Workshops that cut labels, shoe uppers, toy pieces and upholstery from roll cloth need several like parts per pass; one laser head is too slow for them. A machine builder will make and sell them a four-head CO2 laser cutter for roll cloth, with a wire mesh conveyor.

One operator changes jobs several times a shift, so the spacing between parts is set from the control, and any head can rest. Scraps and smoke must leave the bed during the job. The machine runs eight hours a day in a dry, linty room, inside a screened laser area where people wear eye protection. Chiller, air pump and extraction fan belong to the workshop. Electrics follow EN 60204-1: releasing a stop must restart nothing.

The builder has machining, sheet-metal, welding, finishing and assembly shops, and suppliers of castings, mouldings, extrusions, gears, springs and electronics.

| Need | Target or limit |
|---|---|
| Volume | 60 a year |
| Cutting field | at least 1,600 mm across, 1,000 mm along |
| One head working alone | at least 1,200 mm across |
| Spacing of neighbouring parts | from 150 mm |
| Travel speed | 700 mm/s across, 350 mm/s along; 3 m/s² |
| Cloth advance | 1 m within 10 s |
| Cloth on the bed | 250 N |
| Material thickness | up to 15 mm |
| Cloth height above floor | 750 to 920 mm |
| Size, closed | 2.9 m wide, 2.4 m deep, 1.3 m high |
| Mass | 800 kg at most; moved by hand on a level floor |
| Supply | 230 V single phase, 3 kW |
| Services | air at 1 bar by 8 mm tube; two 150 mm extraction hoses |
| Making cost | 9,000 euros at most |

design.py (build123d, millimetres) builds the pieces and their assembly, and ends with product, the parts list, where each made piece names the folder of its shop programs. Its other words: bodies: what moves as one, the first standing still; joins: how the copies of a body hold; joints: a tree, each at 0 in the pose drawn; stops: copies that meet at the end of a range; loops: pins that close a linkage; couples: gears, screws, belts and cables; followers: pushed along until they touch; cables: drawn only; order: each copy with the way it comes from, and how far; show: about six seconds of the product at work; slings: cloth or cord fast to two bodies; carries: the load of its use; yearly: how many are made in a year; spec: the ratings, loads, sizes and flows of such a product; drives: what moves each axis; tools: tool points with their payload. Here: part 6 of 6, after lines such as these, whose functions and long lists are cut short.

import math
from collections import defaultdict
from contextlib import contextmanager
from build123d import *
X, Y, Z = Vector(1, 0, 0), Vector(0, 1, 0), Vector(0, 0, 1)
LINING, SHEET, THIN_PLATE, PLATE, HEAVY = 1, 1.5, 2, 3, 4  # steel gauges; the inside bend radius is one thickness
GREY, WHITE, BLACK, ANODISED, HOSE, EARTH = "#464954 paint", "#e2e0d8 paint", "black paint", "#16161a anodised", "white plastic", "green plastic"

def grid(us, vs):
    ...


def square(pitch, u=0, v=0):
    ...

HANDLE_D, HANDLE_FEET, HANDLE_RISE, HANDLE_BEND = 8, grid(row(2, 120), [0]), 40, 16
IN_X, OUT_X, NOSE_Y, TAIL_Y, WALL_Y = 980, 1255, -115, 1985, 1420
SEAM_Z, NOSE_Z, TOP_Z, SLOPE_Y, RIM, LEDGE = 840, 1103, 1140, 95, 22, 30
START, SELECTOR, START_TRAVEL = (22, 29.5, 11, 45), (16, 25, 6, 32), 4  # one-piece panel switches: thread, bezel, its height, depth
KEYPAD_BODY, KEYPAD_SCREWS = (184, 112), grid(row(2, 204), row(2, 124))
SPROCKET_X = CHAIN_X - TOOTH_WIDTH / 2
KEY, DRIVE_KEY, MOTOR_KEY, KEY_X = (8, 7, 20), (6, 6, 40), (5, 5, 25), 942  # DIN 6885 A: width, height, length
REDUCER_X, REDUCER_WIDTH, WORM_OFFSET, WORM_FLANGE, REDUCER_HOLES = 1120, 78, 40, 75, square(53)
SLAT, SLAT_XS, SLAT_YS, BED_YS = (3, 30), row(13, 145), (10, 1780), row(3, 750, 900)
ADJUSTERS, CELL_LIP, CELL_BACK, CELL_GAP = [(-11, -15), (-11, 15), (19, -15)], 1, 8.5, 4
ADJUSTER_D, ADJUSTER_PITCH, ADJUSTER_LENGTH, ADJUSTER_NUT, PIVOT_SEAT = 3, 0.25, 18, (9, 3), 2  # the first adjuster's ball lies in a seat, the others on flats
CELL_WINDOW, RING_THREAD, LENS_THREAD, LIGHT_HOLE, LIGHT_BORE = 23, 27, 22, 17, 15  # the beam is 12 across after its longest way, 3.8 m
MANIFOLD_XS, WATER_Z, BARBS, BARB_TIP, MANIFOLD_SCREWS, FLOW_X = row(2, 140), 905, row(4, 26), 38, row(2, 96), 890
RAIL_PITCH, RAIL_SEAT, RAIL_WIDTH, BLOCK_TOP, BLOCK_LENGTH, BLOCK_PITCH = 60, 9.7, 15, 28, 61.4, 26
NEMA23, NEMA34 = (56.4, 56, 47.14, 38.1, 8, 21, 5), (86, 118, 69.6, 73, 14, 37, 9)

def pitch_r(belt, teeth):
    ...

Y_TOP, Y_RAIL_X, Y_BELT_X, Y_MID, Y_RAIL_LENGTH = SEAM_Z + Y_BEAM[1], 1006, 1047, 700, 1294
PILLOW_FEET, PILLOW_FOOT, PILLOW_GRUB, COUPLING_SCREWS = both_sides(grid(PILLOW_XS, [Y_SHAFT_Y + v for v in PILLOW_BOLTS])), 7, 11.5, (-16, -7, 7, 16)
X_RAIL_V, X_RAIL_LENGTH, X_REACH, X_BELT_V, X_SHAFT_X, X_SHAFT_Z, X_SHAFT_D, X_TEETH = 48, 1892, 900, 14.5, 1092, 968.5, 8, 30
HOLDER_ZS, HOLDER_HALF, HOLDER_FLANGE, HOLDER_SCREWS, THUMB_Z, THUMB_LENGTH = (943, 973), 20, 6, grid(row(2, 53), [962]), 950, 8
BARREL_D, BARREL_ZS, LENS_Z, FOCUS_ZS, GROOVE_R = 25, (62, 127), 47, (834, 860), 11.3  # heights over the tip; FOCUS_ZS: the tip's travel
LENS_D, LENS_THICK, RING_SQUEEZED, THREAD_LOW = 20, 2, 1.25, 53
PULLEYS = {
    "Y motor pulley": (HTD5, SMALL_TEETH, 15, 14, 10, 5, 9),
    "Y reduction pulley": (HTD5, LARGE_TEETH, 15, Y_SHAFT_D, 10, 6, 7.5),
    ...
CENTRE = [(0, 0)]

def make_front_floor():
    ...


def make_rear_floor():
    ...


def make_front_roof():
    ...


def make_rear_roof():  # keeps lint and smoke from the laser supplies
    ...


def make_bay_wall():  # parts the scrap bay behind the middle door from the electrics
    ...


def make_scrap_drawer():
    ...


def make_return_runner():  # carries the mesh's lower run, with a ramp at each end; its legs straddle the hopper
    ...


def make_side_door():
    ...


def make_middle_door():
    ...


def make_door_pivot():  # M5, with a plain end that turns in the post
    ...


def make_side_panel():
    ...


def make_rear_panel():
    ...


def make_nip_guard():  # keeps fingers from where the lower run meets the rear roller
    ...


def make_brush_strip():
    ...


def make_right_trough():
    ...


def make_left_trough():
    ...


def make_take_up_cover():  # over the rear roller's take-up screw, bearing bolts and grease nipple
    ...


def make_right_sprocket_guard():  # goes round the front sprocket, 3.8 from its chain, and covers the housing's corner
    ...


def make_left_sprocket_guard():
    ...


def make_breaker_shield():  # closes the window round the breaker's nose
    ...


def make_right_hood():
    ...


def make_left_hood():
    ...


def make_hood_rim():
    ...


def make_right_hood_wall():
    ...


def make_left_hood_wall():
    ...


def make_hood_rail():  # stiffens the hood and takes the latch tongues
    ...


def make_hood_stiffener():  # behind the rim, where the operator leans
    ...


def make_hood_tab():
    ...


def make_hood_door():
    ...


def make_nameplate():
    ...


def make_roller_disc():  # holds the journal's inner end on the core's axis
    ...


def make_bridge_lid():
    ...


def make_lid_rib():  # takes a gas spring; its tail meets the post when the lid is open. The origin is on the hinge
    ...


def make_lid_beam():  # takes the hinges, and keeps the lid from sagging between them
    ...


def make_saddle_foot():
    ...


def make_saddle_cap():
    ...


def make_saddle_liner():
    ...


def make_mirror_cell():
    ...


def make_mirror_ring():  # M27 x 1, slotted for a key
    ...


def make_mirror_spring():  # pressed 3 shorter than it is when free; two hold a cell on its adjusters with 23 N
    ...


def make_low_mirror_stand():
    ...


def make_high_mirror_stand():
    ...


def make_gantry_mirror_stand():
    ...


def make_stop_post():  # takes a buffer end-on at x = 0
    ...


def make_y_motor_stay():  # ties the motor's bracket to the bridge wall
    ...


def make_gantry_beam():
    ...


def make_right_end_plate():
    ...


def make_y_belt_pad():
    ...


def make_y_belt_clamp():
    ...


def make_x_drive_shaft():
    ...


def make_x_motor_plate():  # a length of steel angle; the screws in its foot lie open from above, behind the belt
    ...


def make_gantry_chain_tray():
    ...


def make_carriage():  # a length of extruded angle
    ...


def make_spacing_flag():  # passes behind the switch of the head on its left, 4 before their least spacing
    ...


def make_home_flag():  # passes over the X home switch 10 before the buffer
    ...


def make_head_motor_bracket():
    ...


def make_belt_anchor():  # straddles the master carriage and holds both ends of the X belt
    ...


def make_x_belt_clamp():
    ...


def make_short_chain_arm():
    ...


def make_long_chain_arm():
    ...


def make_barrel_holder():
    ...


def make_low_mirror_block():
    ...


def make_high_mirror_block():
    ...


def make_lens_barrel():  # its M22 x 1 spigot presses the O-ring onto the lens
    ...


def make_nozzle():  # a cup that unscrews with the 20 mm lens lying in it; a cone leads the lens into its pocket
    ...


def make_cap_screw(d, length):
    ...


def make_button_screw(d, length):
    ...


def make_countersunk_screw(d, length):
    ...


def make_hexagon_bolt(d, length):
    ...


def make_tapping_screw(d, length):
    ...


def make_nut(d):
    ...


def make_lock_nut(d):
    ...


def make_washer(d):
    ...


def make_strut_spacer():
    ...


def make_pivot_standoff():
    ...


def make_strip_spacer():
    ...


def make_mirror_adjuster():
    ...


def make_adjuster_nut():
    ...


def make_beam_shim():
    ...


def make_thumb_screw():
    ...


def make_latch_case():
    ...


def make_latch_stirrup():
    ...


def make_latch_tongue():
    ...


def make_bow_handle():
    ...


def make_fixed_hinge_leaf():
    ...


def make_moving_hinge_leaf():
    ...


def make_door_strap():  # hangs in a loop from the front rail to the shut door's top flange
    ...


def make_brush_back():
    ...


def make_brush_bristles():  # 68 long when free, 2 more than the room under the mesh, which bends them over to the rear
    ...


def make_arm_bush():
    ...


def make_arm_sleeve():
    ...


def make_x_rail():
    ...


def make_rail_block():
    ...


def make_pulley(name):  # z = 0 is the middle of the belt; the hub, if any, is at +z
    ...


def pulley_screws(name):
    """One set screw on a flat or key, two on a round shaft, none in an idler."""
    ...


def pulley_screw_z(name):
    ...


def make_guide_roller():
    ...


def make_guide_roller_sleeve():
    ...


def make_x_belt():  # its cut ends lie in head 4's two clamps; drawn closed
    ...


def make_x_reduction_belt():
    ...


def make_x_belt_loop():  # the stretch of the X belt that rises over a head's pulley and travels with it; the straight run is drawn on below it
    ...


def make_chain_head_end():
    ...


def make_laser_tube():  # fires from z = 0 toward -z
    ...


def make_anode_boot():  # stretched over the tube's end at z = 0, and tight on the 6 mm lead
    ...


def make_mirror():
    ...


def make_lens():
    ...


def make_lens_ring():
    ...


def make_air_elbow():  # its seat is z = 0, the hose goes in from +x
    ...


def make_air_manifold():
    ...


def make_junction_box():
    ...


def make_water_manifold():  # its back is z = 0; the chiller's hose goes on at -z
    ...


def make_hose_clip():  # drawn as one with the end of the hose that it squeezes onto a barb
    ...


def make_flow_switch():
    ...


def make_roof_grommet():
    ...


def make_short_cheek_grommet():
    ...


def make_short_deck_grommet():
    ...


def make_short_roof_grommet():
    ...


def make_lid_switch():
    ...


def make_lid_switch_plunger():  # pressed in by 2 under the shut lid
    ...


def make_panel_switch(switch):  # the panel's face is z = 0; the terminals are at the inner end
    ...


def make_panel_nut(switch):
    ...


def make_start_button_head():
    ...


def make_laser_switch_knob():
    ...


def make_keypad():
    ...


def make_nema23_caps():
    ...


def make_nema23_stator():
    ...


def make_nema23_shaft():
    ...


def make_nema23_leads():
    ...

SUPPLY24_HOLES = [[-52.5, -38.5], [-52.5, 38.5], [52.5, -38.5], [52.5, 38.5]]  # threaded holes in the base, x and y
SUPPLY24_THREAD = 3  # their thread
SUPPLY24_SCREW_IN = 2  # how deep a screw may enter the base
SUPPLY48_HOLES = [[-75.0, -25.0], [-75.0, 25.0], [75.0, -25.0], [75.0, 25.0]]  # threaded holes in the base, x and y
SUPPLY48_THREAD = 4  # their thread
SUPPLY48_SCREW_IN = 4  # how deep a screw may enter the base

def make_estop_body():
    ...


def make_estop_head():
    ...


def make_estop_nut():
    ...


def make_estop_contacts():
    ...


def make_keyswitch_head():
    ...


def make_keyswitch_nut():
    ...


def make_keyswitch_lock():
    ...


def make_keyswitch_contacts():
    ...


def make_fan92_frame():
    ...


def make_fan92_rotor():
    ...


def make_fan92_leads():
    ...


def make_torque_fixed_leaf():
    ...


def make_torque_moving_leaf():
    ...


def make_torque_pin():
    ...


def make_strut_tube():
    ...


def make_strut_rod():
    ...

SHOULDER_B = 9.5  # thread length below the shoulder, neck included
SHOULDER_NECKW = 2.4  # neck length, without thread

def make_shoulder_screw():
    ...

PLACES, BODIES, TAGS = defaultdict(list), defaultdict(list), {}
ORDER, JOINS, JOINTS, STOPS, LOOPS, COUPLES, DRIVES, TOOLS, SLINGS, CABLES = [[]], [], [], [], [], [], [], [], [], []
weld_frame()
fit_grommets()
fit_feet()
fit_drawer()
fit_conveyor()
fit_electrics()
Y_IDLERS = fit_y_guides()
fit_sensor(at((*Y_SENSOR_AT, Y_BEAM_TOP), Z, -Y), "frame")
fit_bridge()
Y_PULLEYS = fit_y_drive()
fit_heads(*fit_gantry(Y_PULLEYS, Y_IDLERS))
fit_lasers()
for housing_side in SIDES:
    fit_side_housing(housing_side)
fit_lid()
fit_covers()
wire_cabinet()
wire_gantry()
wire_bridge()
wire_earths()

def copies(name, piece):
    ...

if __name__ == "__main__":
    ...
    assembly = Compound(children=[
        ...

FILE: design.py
        *copies("Cap screw M4x10", make_cap_screw(4, 10)),  # Cap screw M4x10
        *copies("Y belt pad", make_y_belt_pad()),  # Y belt pad
        *copies("Y belt clamp", make_y_belt_clamp()),  # Y belt clamp
        *copies("X drive shaft", make_x_drive_shaft()),  # X drive shaft
        *copies("X motor plate", make_x_motor_plate()),  # X motor plate
        *copies("Small stepper", make_nema23_caps()),  # Small stepper
        *copies("Small stepper stator", make_nema23_stator()),  # Small stepper stator
        *copies("Small stepper leads", make_nema23_leads()),  # Small stepper leads
        *copies("Small stepper shaft", make_nema23_shaft()),  # Small stepper shaft
        *copies("Cap screw M5x10", make_cap_screw(5, 10)),  # Cap screw M5x10
        *copies("X reduction pulley", make_pulley("X reduction pulley")),  # X reduction pulley
        *copies("X motor pulley", make_pulley("X motor pulley")),  # X motor pulley
        *copies("X reduction belt", make_x_reduction_belt()),  # X reduction belt
        *copies("Right end plate", make_right_end_plate()),  # Right end plate
        *copies("Gantry beam", make_gantry_beam()),  # Gantry beam
        *copies("X rail", make_x_rail()),  # X rail
        *copies("Cap screw M4x16", make_cap_screw(4, 16)),  # Cap screw M4x16
        *copies("X block", make_rail_block()),  # X block
        *copies("Gantry chain tray", make_gantry_chain_tray()),  # Gantry chain tray
        *copies("Cap screw M5x70", make_cap_screw(5, 70)),  # Cap screw M5x70
        *copies("X belt", make_x_belt()),  # X belt
        *copies("Air manifold", make_air_manifold()),  # Air manifold
        *copies("Junction box", make_junction_box()),  # Junction box
        *copies("Cap screw M3x40", make_cap_screw(3, 40)),  # Cap screw M3x40
        *copies("Gantry mirror stand", make_gantry_mirror_stand()),  # Gantry mirror stand
        *copies("Mirror spring", make_mirror_spring()),  # Mirror spring
        *copies("Mirror", make_mirror()),  # Mirror
        *copies("Mirror cell", make_mirror_cell()),  # Mirror cell
        *copies("Mirror ring", make_mirror_ring()),  # Mirror ring
        *copies("Mirror adjuster", make_mirror_adjuster()),  # Mirror adjuster
        *copies("Carriage", make_carriage()),  # Carriage
        *copies("Head motor bracket", make_head_motor_bracket()),  # Head motor bracket
        *copies("Head pulley", make_pulley("Head pulley")),  # Head pulley
        *copies("Guide roller sleeve", make_guide_roller_sleeve()),  # Guide roller sleeve
        *copies("Guide roller", make_guide_roller()),  # Guide roller
        *copies("Button screw M5x30", make_button_screw(5, 30)),  # Button screw M5x30
        *copies("Lock nut M5", make_lock_nut(5)),  # Lock nut M5
        *copies("X belt loop", make_x_belt_loop()),  # X belt loop
        *copies("Short chain arm", make_short_chain_arm()),  # Short chain arm
        *copies("Button screw M4x10", make_button_screw(4, 10)),  # Button screw M4x10
        *copies("Lens barrel", make_lens_barrel()),  # Lens barrel
        *copies("Lens", make_lens()),  # Lens
        *copies("Lens ring", make_lens_ring()),  # Lens ring
        *copies("Nozzle", make_nozzle()),  # Nozzle
        *copies("Air elbow", make_air_elbow()),  # Air elbow
        *copies("Barrel holder", make_barrel_holder()),  # Barrel holder
        *copies("Thumb screw", make_thumb_screw()),  # Thumb screw
        *copies("Low mirror block", make_low_mirror_block()),  # Low mirror block
        *copies("Cap screw M3x35", make_cap_screw(3, 35)),  # Cap screw M3x35
        *copies("Spacing flag", make_spacing_flag()),  # Spacing flag
        *copies("Long chain arm", make_long_chain_arm()),  # Long chain arm
        *copies("High mirror block", make_high_mirror_block()),  # High mirror block
        *copies("Home flag", make_home_flag()),  # Home flag
        *copies("Cap screw M4x12", make_cap_screw(4, 12)),  # Cap screw M4x12
        *copies("X belt clamp", make_x_belt_clamp()),  # X belt clamp
        *copies("Belt anchor", make_belt_anchor()),  # Belt anchor
        *copies("Cap screw M3x20", make_cap_screw(3, 20)),  # Cap screw M3x20
        *copies("Chain head end", make_chain_head_end()),  # Chain head end
        *copies("Water manifold", make_water_manifold()),  # Water manifold
        *copies("Hose clip", make_hose_clip()),  # Hose clip
        *copies("Flow switch", make_flow_switch()),  # Flow switch
        *copies("Cap screw M4x8", make_cap_screw(4, 8)),  # Cap screw M4x8
        *copies("Laser tube", make_laser_tube()),  # Laser tube
        *copies("Saddle liner", make_saddle_liner()),  # Saddle liner
        *copies("Saddle cap", make_saddle_cap()),  # Saddle cap
        *copies("Cap screw M5x25", make_cap_screw(5, 25)),  # Cap screw M5x25
        *copies("Low mirror stand", make_low_mirror_stand()),  # Low mirror stand
        *copies("High mirror stand", make_high_mirror_stand()),  # High mirror stand
        *copies("Lid switch", make_lid_switch()),  # Lid switch
        *copies("Lid switch plunger", make_lid_switch_plunger()),  # Lid switch plunger
        *copies("Left trough", make_left_trough()),  # Left trough
        *copies("Button screw M5x16", make_button_screw(5, 16)),  # Button screw M5x16
        *copies("Left hood", make_left_hood()),  # Left hood
        *copies("Left hood wall", make_left_hood_wall()),  # Left hood wall
        *copies("Hood rail", make_hood_rail()),  # Hood rail
        *copies("Hood rim", make_hood_rim()),  # Hood rim
        *copies("Hood stiffener", make_hood_stiffener()),  # Hood stiffener
        *copies("Nameplate", make_nameplate()),  # Nameplate
        *copies("Hood door", make_hood_door()),  # Hood door
        *copies("Latch case", make_latch_case()),  # Latch case
        *copies("Latch stirrup", make_latch_stirrup()),  # Latch stirrup
        *copies("Latch tongue", make_latch_tongue()),  # Latch tongue
        *copies("Fixed hinge leaf", make_fixed_hinge_leaf()),  # Fixed hinge leaf
        *copies("Moving hinge leaf", make_moving_hinge_leaf()),  # Moving hinge leaf
        *copies("Right trough", make_right_trough()),  # Right trough
        *copies("Right hood", make_right_hood()),  # Right hood
        *copies("Right hood wall", make_right_hood_wall()),  # Right hood wall
        *copies("Keypad", make_keypad()),  # Keypad
        *copies("Stop button", make_estop_body()),  # Stop button
        *copies("Stop button head", make_estop_head()),  # Stop button head
        *copies("Stop button nut", make_estop_nut()),  # Stop button nut
        *copies("Stop button contacts", make_estop_contacts()),  # Stop button contacts
        *copies("Key switch", make_keyswitch_head()),  # Key switch
        *copies("Key switch head", make_keyswitch_lock()),  # Key switch head
        *copies("Key switch nut", make_keyswitch_nut()),  # Key switch nut
        *copies("Key switch contacts", make_keyswitch_contacts()),  # Key switch contacts
        *copies("Bridge lid", make_bridge_lid()),  # Bridge lid
        *copies("Lid beam", make_lid_beam()),  # Lid beam
        *copies("Lid rib", make_lid_rib()),  # Lid rib
        *copies("Strut spacer", make_strut_spacer()),  # Strut spacer
        *copies("Strut tube", make_strut_tube()),  # Strut tube
        *copies("Strut rod", make_strut_rod()),  # Strut rod
        *copies("Shoulder screw", make_shoulder_screw()),  # Shoulder screw
        *copies("Nut M5", make_nut(5)),  # Nut M5
        *copies("Nip guard", make_nip_guard()),  # Nip guard
        *copies("Brush strip", make_brush_strip()),  # Brush strip
        *copies("Brush back", make_brush_back()),  # Brush back
        *copies("Brush bristles", make_brush_bristles()),  # Brush bristles
        *copies("Tapping screw 4.2x13", make_tapping_screw(4.2, 13)),  # Tapping screw 4.2x13
        *copies("Strip spacer", make_strip_spacer()),  # Strip spacer
        *copies("Side door", make_side_door()),  # Side door
        *copies("Pivot standoff", make_pivot_standoff()),  # Pivot standoff
        *copies("Door pivot", make_door_pivot()),  # Door pivot
        *copies("Middle door", make_middle_door()),  # Middle door
        *copies("Side panel", make_side_panel()),  # Side panel
        *copies("Rear panel", make_rear_panel()),  # Rear panel
        *copies("Cabinet fan", make_fan92_frame()),  # Cabinet fan
        *copies("Cabinet fan leads", make_fan92_leads()),  # Cabinet fan leads
        *copies("Cabinet fan rotor", make_fan92_rotor()),  # Cabinet fan rotor
        *copies("Nut M4", make_nut(4)),  # Nut M4
        *copies("Front floor", make_front_floor()),  # Front floor
        *copies("Rear floor", make_rear_floor()),  # Rear floor
        *copies("Bay wall", make_bay_wall()),  # Bay wall
        *copies("Front roof", make_front_roof()),  # Front roof
        *copies("Rear roof", make_rear_roof()),  # Rear roof
        *copies("Roof grommet", make_roof_grommet()),  # Roof grommet
        *copies("Short roof grommet", make_short_roof_grommet()),  # Short roof grommet
        *copies("Return runner", make_return_runner()),  # Return runner
        *copies("Short cheek grommet", make_short_cheek_grommet()),  # Short cheek grommet
        *copies("Scrap drawer", make_scrap_drawer()),  # Scrap drawer
        *copies("Bow handle", make_bow_handle()),  # Bow handle
        *copies("Roller disc", make_roller_disc()),  # Roller disc
        *copies("Arm bush", make_arm_bush()),  # Arm bush
        *copies("Arm sleeve", make_arm_sleeve()),  # Arm sleeve
        *copies("Washer M6", make_washer(6)),  # Washer M6
        *copies("Hexagon bolt M6x25", make_hexagon_bolt(6, 25)),  # Hexagon bolt M6x25
        *copies("Breaker shield", make_breaker_shield()),  # Breaker shield
        *copies("Left sprocket guard", make_left_sprocket_guard()),  # Left sprocket guard
        *copies("Right sprocket guard", make_right_sprocket_guard()),  # Right sprocket guard
        *copies("Beam shim", make_beam_shim()),  # Beam shim
        *copies("Stop post", make_stop_post()),  # Stop post
        *copies("Cap screw M5x55", make_cap_screw(5, 55)),  # Cap screw M5x55
        *copies("Short deck grommet", make_short_deck_grommet()),  # Short deck grommet
        *copies("Saddle foot", make_saddle_foot()),  # Saddle foot
        *copies("Y motor stay", make_y_motor_stay()),  # Y motor stay
        *copies("Washer M5", make_washer(5)),  # Washer M5
        *copies("Cap screw M5x14", make_cap_screw(5, 14)),  # Cap screw M5x14
        *copies("Cap screw M4x18", make_cap_screw(4, 18)),  # Cap screw M4x18
        *copies("Adjuster nut", make_adjuster_nut()),  # Adjuster nut
        *copies("Cap screw M3x25", make_cap_screw(3, 25)),  # Cap screw M3x25
        *copies("Nylon hose clip", make_hose_clip()),  # Nylon hose clip
        *copies("Anode boot", make_anode_boot()),  # Anode boot
        *copies("Take-up cover", make_take_up_cover()),  # Take-up cover
        *copies("Hood tab", make_hood_tab()),  # Hood tab
        *copies("Fixed friction leaf", make_torque_fixed_leaf()),  # Fixed friction leaf
        *copies("Friction pin", make_torque_pin()),  # Friction pin
        *copies("Moving friction leaf", make_torque_moving_leaf()),  # Moving friction leaf
        *copies("Countersunk screw M6x12", make_countersunk_screw(6, 12)),  # Countersunk screw M6x12
        *copies("Start button", make_panel_switch(START)),  # Start button
        *copies("Start button head", make_start_button_head()),  # Start button head
        *copies("Start button nut", make_panel_nut(START)),  # Start button nut
        *copies("Laser switch", make_panel_switch(SELECTOR)),  # Laser switch
        *copies("Laser switch knob", make_laser_switch_knob()),  # Laser switch knob
        *copies("Laser switch nut", make_panel_nut(SELECTOR)),  # Laser switch nut
        *copies("Strap standoff", make_pivot_standoff()),  # Strap standoff
        *copies("Door strap", make_door_strap()),  # Door strap
    ])


def made(material, finish, names):
    return {name: {"folder": name.lower().replace(" ", "_").replace("-", "_"), "material": material, "finish": finish} for name in names.split(", ")}


def bought(what, material, finish, grams, threads=(), **more):
    return {"bought": what, "material": material, "finish": finish, "grams": grams, "threads": list(threads), **more}


def thread(d, start, end, male=False, pitch=None):
    return {"male": male, "d": d, "pitch": pitch or {3: 0.5, 4: 0.7, 5: 0.8, 6: 1, 16: 2}[d], "from": start, "to": end}


def tapped(d, points, start, end):
    return [thread(d, (*p, start), (*p, end)) for p in points]


def radial(d, inside, outside, z, way=X):
    return thread(d, way * inside + Z * z, way * outside + Z * z)


def bought_pulley(name):
    belt, teeth, width, hole, hub, screw, tip = PULLEYS[name]
    r = pitch_r(belt, teeth)
    threads = [radial(screw, tip, hole / 2 + 7 if hub else r - 0.5, pulley_screw_z(name), X if axis == "X" else Y) for axis in pulley_screws(name)]
    grams = round(math.pi * (r**2 - hole**2 / 4) * (width + 4) * 0.0027)
    return bought(f"timing pulley HTD {belt[0]}M, {teeth} teeth, {width} mm belt, bore {hole}" if screw else IDLER, "aluminium 6061", "aluminium" if name == "Head pulley" else ANODISED, grams, threads)


STANDARDS = {"Cap screw": "ISO4762", "Button screw": "ISO7380", "Hexagon bolt": "ISO4017", "Set screw": "ISO4026", "Countersunk screw": "ISO10642",
             "Tapping screw": "TAPPING", "Nut": "ISO4032", "Lock nut": "ISO7040", "Clinch nut": "CLINCH", "Washer": "ISO7089"}
GAS_SPRING = "gas spring with eyes 6/15, stroke 150, length 365, 300 N"
X_GUIDE, Y_GUIDE = (f"profile rail and carriage 15, standard, {length} long, 11.4 kN" for length in (X_RAIL_LENGTH, Y_RAIL_LENGTH))
SMALL_MOTOR, LARGE_MOTOR = "NEMA stepper motor 23, 56 x 56, D shaft 8, 1.2 N m", "NEMA stepper motor 34, 86 x 118, keyed shaft 14, 8.5 N m"
REDUCER, IDLER = "worm gearbox reducer size 040, 10:1, hollow shaft 18, 40 N m", "toothed idler HTD 5M, 20 teeth, on two sealed ball bearings, bore 10"
FLANGE_UNIT, PILLOW = "oval flanged bearing unit UCFL205, shaft 25, bolts 99 apart", "pillow block bearing KP002, shaft 15"
MESH, X_BELT = "chain-edged stainless wire mesh conveyor belt, 1840 wide, 08B-1 chains of 324 pitches", "timing belt round-tooth 3 mm, 15 wide, from the roll"
CASTOR, LATCH, HINGE = "heavy swivel castor, top plate 100 x 85, 100 x 38 nylon, 300 kg", "flush push-button cabinet latch 88 x 27 with key lock", "steel cabinet hinge 80 x 50"
GUIDE_ROLLER, BRUSH, CABLE_CHAIN = "smooth belt idler 22 x 19 on two sealed ball bearings, bore 5", "lath brush 1872 long, nylon bristles", "cable drag chain 11 x 22, R37, with end brackets"
BREAKER, GLAND = "two-pole circuit breaker and main switch 230 V C20", "cable gland M20 with lock nut"
STOP, KEY_SWITCH = "emergency stop button 22 mm, 40 mm head, twist release, 2 NC", "panel key switch 22 mm, 2 positions, maintained, 1 NO"
START_BUTTON, LASER_SWITCH = "one-piece push button 22 mm, momentary, flush, 1 NO, 24 V 3 A", "one-piece selector switch 16 mm, 2 positions, maintained, 1 NO, 24 V 1 A"
FRICTION_HINGE = "torque hinge 60 x 60, left, 3 N m, for M6"
DRIVE_SUPPLY, LOGIC_SUPPLY = "enclosed power supply 48 V 600 W, 12.5 A, 225 x 124 x 41", "enclosed power supply 24 V 108 W, 4.5 A, 129 x 97 x 30"
FAN, LIMIT_SWITCH = "axial fan 92 x 92 x 25, 24 V, 87 m3/h", "plunger limit switch 24 V 5 A, 2 NO"
BLOCK_THREADS = tapped(4, square(BLOCK_PITCH), BLOCK_TOP, BLOCK_TOP - 6)

PIECES = {
    **made("mild steel S235", GREY, "Foot plate, Right front post, Left front post, Rear post, Door post, Middle post, Front sill, Rear sill, Front rail, Rear rail"),
    **made("mild steel S235", GREY, "Side sill, Side rail, Floor bearer, Castor plate, Right cheek, Left cheek, Take-up lug, Outrigger, Front rib, Rear rib, Right sprocket guard, Left sprocket guard"),
    **made("mild steel S235", GREY, "Hood rail, Hood stiffener, Bridge deck, Bridge riser, Lid rib, Lid beam, Wall beam, Lid post, Door stop, Earth lug, Hood tab"),
    **made("mild steel S235", BLACK, "Exhaust spigot, Bed bearer, Bed slat, Torque arm, Right rail beam, Left rail beam, Draw plate, Y motor bracket, Y motor stay"),
    **made("mild steel S235", BLACK, "Low mirror stand, High mirror stand, Gantry mirror stand, X motor plate, Head motor bracket"),
    **made("mild steel S235", BLACK, "Short chain arm, Long chain arm, Spacing flag, Home flag, Return runner, Saddle foot"),
    **made("mild steel S235", "zinc steel", "Y belt pad, Y belt clamp, X belt clamp, Back plate"),
    **made("mild steel S235", "steel", "Roller core, Roller plug, Roller disc"),
    **made("structural steel S355", "steel", "Journal, Drive journal"),
    **made("steel C45", "steel", "Centre shaft, Half shaft, X drive shaft, X idler shaft, Idler axle"),
    **made("free-cutting steel 11SMnPb30", "zinc steel", "Door pivot"),
    **made("steel DC01", GREY, "Cabinet floor, Side chain tray, Rear panel, Brush strip, Right trough, Left trough, Plain cap, Breaker cap, Breaker bracket, Edge strip"),
    **made("steel DC01", GREY, "Right hood, Left hood, Hood rim, Right hood wall, Left hood wall, Bridge wall, Bridge back, Bridge end, Bridge lid, Nip guard"),
    **made("steel DC01", GREY, "Front floor, Rear floor, Bay wall, Take-up cover, Breaker shield"),
    **made("steel DC01", BLACK, "Hopper, Hopper front, Hopper back, Scrap hatch, Scrap drawer, Front roof, Rear roof, Gantry chain tray"),
    **made("steel DC01", WHITE, "Side door, Middle door, Hood door, Side panel"),
    **made("aluminium 5052-H32", "aluminium", "Nameplate, Sign plate"),
    **made("aluminium 6063-T6", ANODISED, "Gantry beam, Carriage"),
    **made("aluminium 6061-T6", ANODISED, "Right end plate, Left end plate, Bearing block, Low saddle, High saddle, Saddle cap, Mirror cell"),
    **made("aluminium 6061-T6", ANODISED, "Barrel holder, Low mirror block, High mirror block, Lens barrel, Nozzle, Stop post"),
    **made("aluminium 6061-T6", "aluminium", "Belt anchor, Mirror ring"),
    **made("spring steel", "steel", "Mirror spring"),
    **made("rubber NR", "#8f3a40 rubber", "Roller cover"),
    **made("foam", "black rubber", "Saddle liner"),
    **made("FR4", "green plastic", "Interlock board"),
    **{name: {"bought": f"{STANDARDS[kind]} {size}", "finish": "zinc steel"} for name in list(PLACES) for kind, _, size in [name.rpartition(" ")] if kind in STANDARDS},
    **{name: bought_pulley(name) for name in PULLEYS},
    "Pivot standoff": {"bought": "STANDOFF M5x8"},
    "Strap standoff": {"bought": "STANDOFF M5x8"},
    "Rivet nut": bought("blind rivet nut M5, flat head, sheet 0.5-3, steel", "zinc steel", "zinc steel", 1.96, tapped(5, CENTRE, -6.5, -12)),
    "Shoulder screw": bought("shoulder screw 6 x 12, M5, ISO 7379, 12.9", "alloy steel 12.9", "blackened steel", 6.4, [thread(5, (0, 0, -SHOULDER_NECKW), (0, 0, -SHOULDER_B), True)]),
    "Strut tube": bought(GAS_SPRING, "mild steel S235", BLACK, 90),
    "Strut rod": bought(GAS_SPRING, "steel C35", "chrome", 47),
    "Strut spacer": bought("nylon spacer 12 x 6.2 x 5", "PA6", "white plastic", 0.5),
    "Hose clip": bought("spring band hose clip 12", "spring steel", "zinc steel", 3),
    "Nylon hose clip": bought("nylon ratchet hose clip 12", "PA6", "white plastic", 1),
    "Anode boot": bought("silicone insulating boot for a laser tube's anode, 40 kV", "silicone", "red rubber", 28),
    **{name: bought(f"rubber grommet strip for {t} mm plate, from the roll", "rubber", "black rubber", grams) for name, t, grams in (
        ("Cheek grommet", HEAVY, 11), ("Deck grommet", PLATE, 10), ("Roof grommet", LINING, 7),
        ("Short cheek grommet", HEAVY, 4), ("Short deck grommet", PLATE, 4), ("Short roof grommet", LINING, 3.5))},
    "Arm bush": bought("flanged polyurethane bush 20 x 7, flange 28, bore 10, 95 Shore A", "TPU", "black rubber", 3.8),
    "Arm sleeve": bought("steel spacer sleeve 10 x 6.2 x 14", "steel", "zinc steel", 5.3),
    "Beam shim": bought("laminated steel shim 48 x 40 x 1 for M6, peels in steps of 0.05", "steel", "steel", 14.8),
    "Door strap": bought("nylon webbing check strap 20 wide, 533 between its holes", "fabric", "black fabric", 12),
    "Rivet": {"bought": "RIVET 3x3"},
    "E-clip": {"bought": "DIN6799 6"},
    "Lens ring": {"bought": "ORING 17x1.5"},
    "Bearing inner ring": {"bought": "BEARING 608"},
    "Bearing outer ring": {"bought": "BEARING 608"},
    "Sprocket key": bought("parallel key DIN 6885 A 8 x 7 x 20", "steel", "steel", 8),
    "Reducer key": bought("parallel key DIN 6885 A 6 x 6 x 40", "steel", "steel", 11),
    "Motor key": bought("parallel key DIN 6885 A 5 x 5 x 25", "steel", "steel", 4.6),
    "Strip spacer": bought("aluminium spacer 10 x 5.3 x 14", "aluminium", "aluminium", 2.1),
    "Board spacer": bought("nylon spacer 6 x 3.2 x 8", "PA6", "white plastic", 0.2),
    "Mirror adjuster": bought("knurled brass fine adjusting screw M3 x 0.25 x 18, ball tip", "brass", "brass", 3.6, [thread(ADJUSTER_D, (0, 0, 0), (0, 0, ADJUSTER_D / 2 - ADJUSTER_LENGTH), True, ADJUSTER_PITCH)]),
    "Adjuster nut": bought("knurled brass lock nut M3 x 0.25", "brass", "brass", 1.4, [thread(ADJUSTER_D, (0, 0, 0), (0, 0, ADJUSTER_NUT[1]), False, ADJUSTER_PITCH)]),
    "Thumb screw": bought(f"knurled brass thumb screw M4 x {THUMB_LENGTH}", "brass", "brass", 7, [thread(4, (0, 0, 0), (0, 0, -THUMB_LENGTH), True)]),
    "Levelling foot": bought("levelling foot M16 x 150, steel base 90, 800 kg", "steel", "zinc steel", 750, [thread(16, (0, 0, -40), (0, 0, -175), True)]),
    "Castor top": bought(CASTOR, "zinc steel", "zinc steel", 390),
    "Castor fork": bought(CASTOR, "zinc steel", "zinc steel", 450),
    "Castor wheel": bought(CASTOR, "PA6", "#d8d0a8 plastic", 250),
    "Latch case": bought(LATCH, "zinc", "#8d8c86 paint", 110),
    "Latch stirrup": bought(LATCH, "steel", "zinc steel", 36),
    "Latch tongue": bought(LATCH, "steel", "zinc steel", 52),
    "Bow handle": bought("steel bow handle 8 x 120, tapped M4", "steel", "chrome", 70, tapped(4, HANDLE_FEET, 0, 10)),
    "Fixed hinge leaf": bought(HINGE, "steel", GREY, 60),
    "Moving hinge leaf": bought(HINGE, "steel", GREY, 52),
    "Fixed friction leaf": bought(FRICTION_HINGE, "zinc", BLACK, 101.4),
    "Moving friction leaf": bought(FRICTION_HINGE, "zinc", BLACK, 83),
    "Friction pin": bought(FRICTION_HINGE, "steel", "steel", 23.4),
    "Brush back": bought(BRUSH, "beech", "walnut", 680),
    "Brush bristles": bought(BRUSH, "nylon", "black plastic", 400),
    "Mesh belt": bought(MESH, "stainless steel 304", "#3a3b3c steel", 30000),
    "Edge chain": bought(MESH, "steel", "steel", 1100),
    "Sprocket": bought("sprocket 08B-1, 25 teeth, bore 25 with keyway", "steel C45", "steel", 680, [radial(6, 15.5, 26, KEY_X - SPROCKET_X)]),
    "Flange housing": bought(FLANGE_UNIT, "cast iron", "dark green paint", 430),
    "Flange outer ring": bought(FLANGE_UNIT, "bearing steel 100Cr6", "bright steel", 105),
    "Flange inner ring": bought(FLANGE_UNIT, "bearing steel 100Cr6", "bright steel", 86),
    "Reducer case": bought(REDUCER, "die-cast aluminium", "#3d5f96 paint", 1500, tapped(6, REDUCER_HOLES, REDUCER_WIDTH / 2, REDUCER_WIDTH / 2 - 12)
                           + [thread(6, (WORM_FLANGE, *p), (WORM_FLANGE - 12, *p)) for p in square(NEMA34[2], WORM_OFFSET)]),
    "Reducer wheel": bought(REDUCER, "bronze", "brass", 650),
    "Reducer worm": bought(REDUCER, "steel", "steel", 220),
    "Y rail": bought(Y_GUIDE, "bearing steel", "ground steel", 1790),
    "Y block": bought(Y_GUIDE, "bearing steel", "ground steel", 180, BLOCK_THREADS),
    "X rail": bought(X_GUIDE, "bearing steel", "ground steel", 2700),
    "X block": bought(X_GUIDE, "bearing steel", "ground steel", 180, BLOCK_THREADS),
    "End buffer": bought("rubber buffer 20 x 15 with M6 stud", "rubber", "black rubber", 9, [thread(6, (0, 0, 0), (0, 0, -6), True)]),
    "Small stepper": bought(SMALL_MOTOR, "die-cast aluminium", BLACK, 105.8),
    "Small stepper stator": bought(SMALL_MOTOR, "laminated steel", BLACK, 584.8),
    "Small stepper shaft": bought(SMALL_MOTOR, "stainless steel 303", "ground steel", 9.4),
    "Small stepper leads": bought(SMALL_MOTOR, "copper wire in pvc", "black plastic", 0.36),
    "Large stepper": bought(LARGE_MOTOR, "die-cast aluminium", "aluminium", 375.3),
    "Large stepper stator": bought(LARGE_MOTOR, "laminated steel", BLACK, 3376.6),
    "Large stepper shaft": bought(LARGE_MOTOR, "stainless steel 303", "ground steel", 48),
    "Large stepper leads": bought(LARGE_MOTOR, "copper wire in pvc", "red plastic", 0.64),
    "Y idler sleeve": bought(IDLER, "bearing steel", "steel", 30),
    "Guide roller": bought(GUIDE_ROLLER, "aluminium", "aluminium", 22),
    "Guide roller sleeve": bought(GUIDE_ROLLER, "bearing steel", "steel", 5),
    "Y belt": bought("timing belt round-tooth 5 mm, 25 wide, from the roll", "rubber", "black rubber", 270, flexible=True),
    "Y reduction belt": bought("timing belt round-tooth 5 mm, 15 wide, endless, 450 long, 90 teeth", "rubber", "black rubber", 23, flexible=True),
    "X belt": bought(X_BELT, "rubber", "black rubber", 150, flexible=True),
    "X belt loop": bought(X_BELT, "rubber", "black rubber", 5, flexible=True),
    "X reduction belt": bought("timing belt round-tooth 3 mm, 15 wide, endless, 255 long, 85 teeth", "rubber", "black rubber", 9, flexible=True),
    "Pillow block": bought(PILLOW, "zinc", "zinc steel", 90),

    "Pillow inner ring": bought(PILLOW, "bearing steel", "steel", 30, [radial(4, 7.5, 11, PILLOW_GRUB)]),
    "Shaft coupling": bought("rigid shaft coupling 15 x 32 x 44", "aluminium", "aluminium", 72, [radial(6, 7.5, 16, z) for z in COUPLING_SCREWS]),
    "Chain head end": bought(CABLE_CHAIN, "PA6", "black plastic", 40),
    "Chain anchor end": bought(CABLE_CHAIN, "PA6", "black plastic", 14),
    "Laser tube": bought("sealed CO2 laser tube 80 W, 80 x 1250, water-cooled", "glass", "clear", 3200),
    "Mirror": bought("gold-coated silicon laser mirror 25 x 3", "glass", "gold", 3.4),
    "Lens": bought("zinc selenide lens 20, focal length 50.8", "glass", "gold", 3),
    "Air elbow": bought("push-in elbow M6, 8 mm tube, swivelling, 10 bar", "PBT", "black plastic", 9, [thread(6, (0, 0, 0), (0, 0, -5), True)]),
    "Air manifold": bought("push-in air manifold, one to four, 8 mm tube", "PBT", "black plastic", 50),
    "Junction box": bought("cable junction box with 24 plug-in terminals, 5 A", "PA6", "black plastic", 80),
    "Water manifold": bought("four-way water manifold with hose barbs", "brass", "brass", 380, tapped(5, grid(MANIFOLD_SCREWS, [0]), 0, 8)),
    "Flow switch": bought("water flow switch 24 V, 1 to 10 l/min", "PA6", "black plastic", 70),
    "Lid switch": bought(LIMIT_SWITCH, "PA6", "black plastic", 35),
    "Lid switch plunger": bought(LIMIT_SWITCH, "steel", "steel", 7),
    "Controller": bought("DSP laser controller 24 V, six axes, four lasers", "ABS", "#d9d6c8 plastic", 700),
    "Stepper driver": bought("stepper driver 24 to 80 V, 7 A peak", "aluminium", BLACK, 300),
    "Drive supply": bought(DRIVE_SUPPLY, "aluminium", "aluminium", 980, tapped(SUPPLY48_THREAD, SUPPLY48_HOLES, 0, SUPPLY48_SCREW_IN)),
    "Drive supply cover": bought(DRIVE_SUPPLY, "PC", "clear", 2.6),
    "Logic supply": bought(LOGIC_SUPPLY, "aluminium", "aluminium", 340, tapped(SUPPLY24_THREAD, SUPPLY24_HOLES, 0, SUPPLY24_SCREW_IN)),
    "Logic supply cover": bought(LOGIC_SUPPLY, "PC", "clear", 2),
    "Contactor": bought("contactor 230 V 25 A, coil 24 V, 1 NC mirror contact", "PA6", "light grey plastic", 360),
    "Safety relay": bought("safety relay 24 V, two channels, monitored start, 3 NO", "PA6", "light grey plastic", 200),
    "Mains filter": bought("mains filter 230 V 25 A", "steel", "zinc steel", 380),
    "Terminal row": bought("fused terminal row 230 V 32 A, 16 ways", "PA6", "light grey plastic", 220),
    "Laser supply": bought("CO2 laser power supply 230 V 550 W, 28 kV 24 mA", "aluminium", "#2b6f96 paint", 2600),
    "Wire duct": bought("slotted wire duct 30 x 40", "PVC", "#8a9bb0 plastic", 110),
    "Earth tag": bought("earth ring terminal M4", "copper", "tin", 1.6),
    "Breaker": bought(BREAKER, "PA6", "white plastic", 210),
    "Breaker toggle": bought(BREAKER, "PA6", "#2f8fd8 plastic", 3),
    "Keypad": bought("operator panel of the laser controller, with display, 24 V", "ABS", "#dcdcd8 plastic", 520, tapped(3, KEYPAD_SCREWS, 0, 6)),
    "Stop button": bought(STOP, "PA6", "black plastic", 14, [thread(22, (0, 0, -13), (0, 0, -0.5), True, 1.5)]),
    "Stop button head": bought(STOP, "PA6", "red plastic", 14),
    "Stop button nut": bought(STOP, "PA6", "grey plastic", 4, [thread(22, (0, 0, -8), (0, 0, -2), False, 1.5)]),
    "Stop button contacts": bought(STOP, "PA6", "grey plastic", 28),
    "Key switch": bought(KEY_SWITCH, "PA6", "black plastic", 12, [thread(22, (0, 0, -2), (0, 0, -16), True, 1.5)]),
    "Key switch head": bought(KEY_SWITCH, "zinc alloy", "chrome", 24),
    "Key switch nut": bought(KEY_SWITCH, "PA6", "grey plastic", 2.5, [thread(22, (0, 0, -2), (0, 0, -7), False, 1.5)]),
    "Key switch contacts": bought(KEY_SWITCH, "PA6", "grey plastic", 20),
    "Start button": bought(START_BUTTON, "PA6", "black plastic", 20, [thread(START[0], (0, 0, -1), (0, 0, -14), True, 1.5)]),
    "Start button head": bought(START_BUTTON, "PA6", "green plastic", 2.5),
    "Start button nut": bought(START_BUTTON, "PA6", "grey plastic", 1.2, [thread(START[0], (0, 0, -SHEET), (0, 0, -SHEET - 5), False, 1.5)]),
    "Laser switch": bought(LASER_SWITCH, "PA6", "black plastic", 9, [thread(SELECTOR[0], (0, 0, -1), (0, 0, -14), True, 1)]),
    "Laser switch knob": bought(LASER_SWITCH, "PA6", "black plastic", 4),
    "Laser switch nut": bought(LASER_SWITCH, "PA6", "grey plastic", 0.8, [thread(SELECTOR[0], (0, 0, -SHEET), (0, 0, -SHEET - 5), False, 1)]),
    "Proximity switch": bought("inductive proximity switch 24 V, top sensing, 5 mm", "PBT", "black plastic", 9),
    "Strip lamp": bought("LED batten lamp 24 V 12 W, 950 long", "PC", "white plastic", 260),
    "Cabinet fan": bought(FAN, "PBT", "black plastic", 49.9),
    "Cabinet fan rotor": bought(FAN, "PBT", "dark grey plastic", 34.4),
    "Cabinet fan leads": bought(FAN, "copper wire in pvc", "red plastic", 0.18),
    "Gland": bought(GLAND, "PA6", "black plastic", 11, [thread(20, (0, 0, 0), (0, 0, -10), True, 1.5)]),
    "Gland nut": bought(GLAND, "PA6", "black plastic", 2, [thread(20, (0, 0, -SHEET), (0, 0, -SHEET - 6), False, 1.5)]),
}
PIECES["Mirror cell"]["threads"] = [thread(RING_THREAD, (0, 0, CELL_BACK), (0, 0, 1.5), False, 1)] + [thread(ADJUSTER_D, (*p, CELL_BACK), (*p, -CELL_LIP), False, ADJUSTER_PITCH) for p in ADJUSTERS]
PIECES["Mirror ring"]["threads"] = [thread(RING_THREAD, (0, 0, 11), (0, 0, 3), True, 1)]
PIECES["Lens barrel"]["threads"] = [thread(LENS_THREAD, (0, 0, BARREL_ZS[0] - 2), (0, 0, THREAD_LOW + 1), True, 1)]
PIECES["Nozzle"]["threads"] = [thread(LENS_THREAD, (0, 0, BARREL_ZS[0]), (0, 0, THREAD_LOW), False, 1)]
PIECES["Door pivot"]["threads"] = [thread(5, (0, 0, -1.5), (0, 0, -8.6), True)]

product = {
    "name": "Four-head CO2 laser cutter with mesh conveyor",
    "yearly": 60,
    "pieces": PIECES,
    "bodies": BODIES,
    "joins": JOINS,
    "joints": JOINTS,
    "stops": STOPS,
    "loops": LOOPS,
    "slings": SLINGS,
    "couples": COUPLES,
    "followers": [{"joint": "lid switch", "between": ["Lid switch plunger-1", "Bridge lid-1"], "toward": 1}],
    # Rated at full speed, from what each stepper then gives on 48 V: Y 2.7 N m at 720 rpm and 33.3 mm a turn; X4 0.4 N m at
    # 1600 rpm and 30 mm; X1 to X3 0.42 N m at 1330 rpm (against X4) and 72 mm; the conveyor 3.8 N m at 283 rpm through 10:1.
    # Peak at a stall: 1.2 N m from a small stepper and 5 N m from a large one, whose driver is set to 3.5 A to spare belts and reducer
    "drives": DRIVES,
    "tools": TOOLS,
    # 230 V, 13 A: floor lead, 20 A breaker, filter; then by the fused terminal row the logic supply (2 A fuse) and, behind
    #   two contactors in series, the drive supply (6.3 A fuse) and four laser supplies (4 A fuses), each limited to 20 mA by the controller.
    # Earth runs from the terminal row to a screw of its own on back plate, frame, breaker bracket, each trough and hood, bridge and lid;
    #   the side and rear panels are earthed by their screws, on seats left bare.
    # 48 V, 12.5 A from the drive supply: drivers 1 to 3 (head motors, 2.8 A) and 4 (X motor, 2.8 A) by four 4.8 mm cables in
    #   the right chain and the junction box; driver 5 (Y motor, 3.5 A) and 6 (conveyor motor, 3.5 A) by 7 mm cables.
    # 24 V, 4.5 A from the logic supply: controller and keypad, interlock board, lamp, fan and, by the key switch, the safety relay.
    #   Two contacts each of lid switch and stop button give the relay its two channels; two of its contacts feed the contactors' coils.
    #   The start button lies in series with both contactors' mirror contacts: only a new start, with both dropped out, brings them back.
    # Controller inputs: protect, by the safety relay's third contact, which
    #   ends the job and asks for homing; Y home by its own lead; X home and three spacing switches by the left chain and the head cables.
    # Each laser switch, in series with its flow switch, enables a laser supply through the interlock board.
    # A red 28 kV lead and a return reach each tube by ways of their own, 80 or more from the loom.
    "cables": CABLES,
    "order": ORDER[0],  # set screws, pivots and the fixing screws of gantry and heads go in with threadlocker
    "carries": [{"on": [f"Bed slat-{k + 1}" for k in range(len(SLAT_XS))], "newtons": 250}],
    "spec": {
        "size": [2 * OUT_X, TAIL_Y - NOSE_Y, TOP_Z], "grams": 600000, "volts": 230, "watts": 3000,  # the mass is an estimate from like machines
        "flows": [{"of": "air", "bar": 1, "in": (elbow * Pos(0, 0, 8)).position, "out": tip.position + Z, "bore": 1.8} for elbow, tip in zip(PLACES["Air elbow"], PLACES["Nozzle"])],
    },
    "show": [
        {"move": {"X1": -800, "X2": -520, "X3": -236, "X4": 29, "Y": 700}, "seconds": 2},
        {"move": {"X1": -560, "X2": -280, "X3": 4, "X4": 269}, "seconds": 0.7},
        {"move": {"Y": 300}, "seconds": 1},
        {"move": {"X1": -800, "X2": -520, "X3": -236, "X4": 29, "Y": 700}, "seconds": 1.1},
        {"move": {"X1": 0, "X2": 0, "X3": 0, "X4": 0, "Y": 0, "conveyor": 330}, "seconds": 2},
    ],
}
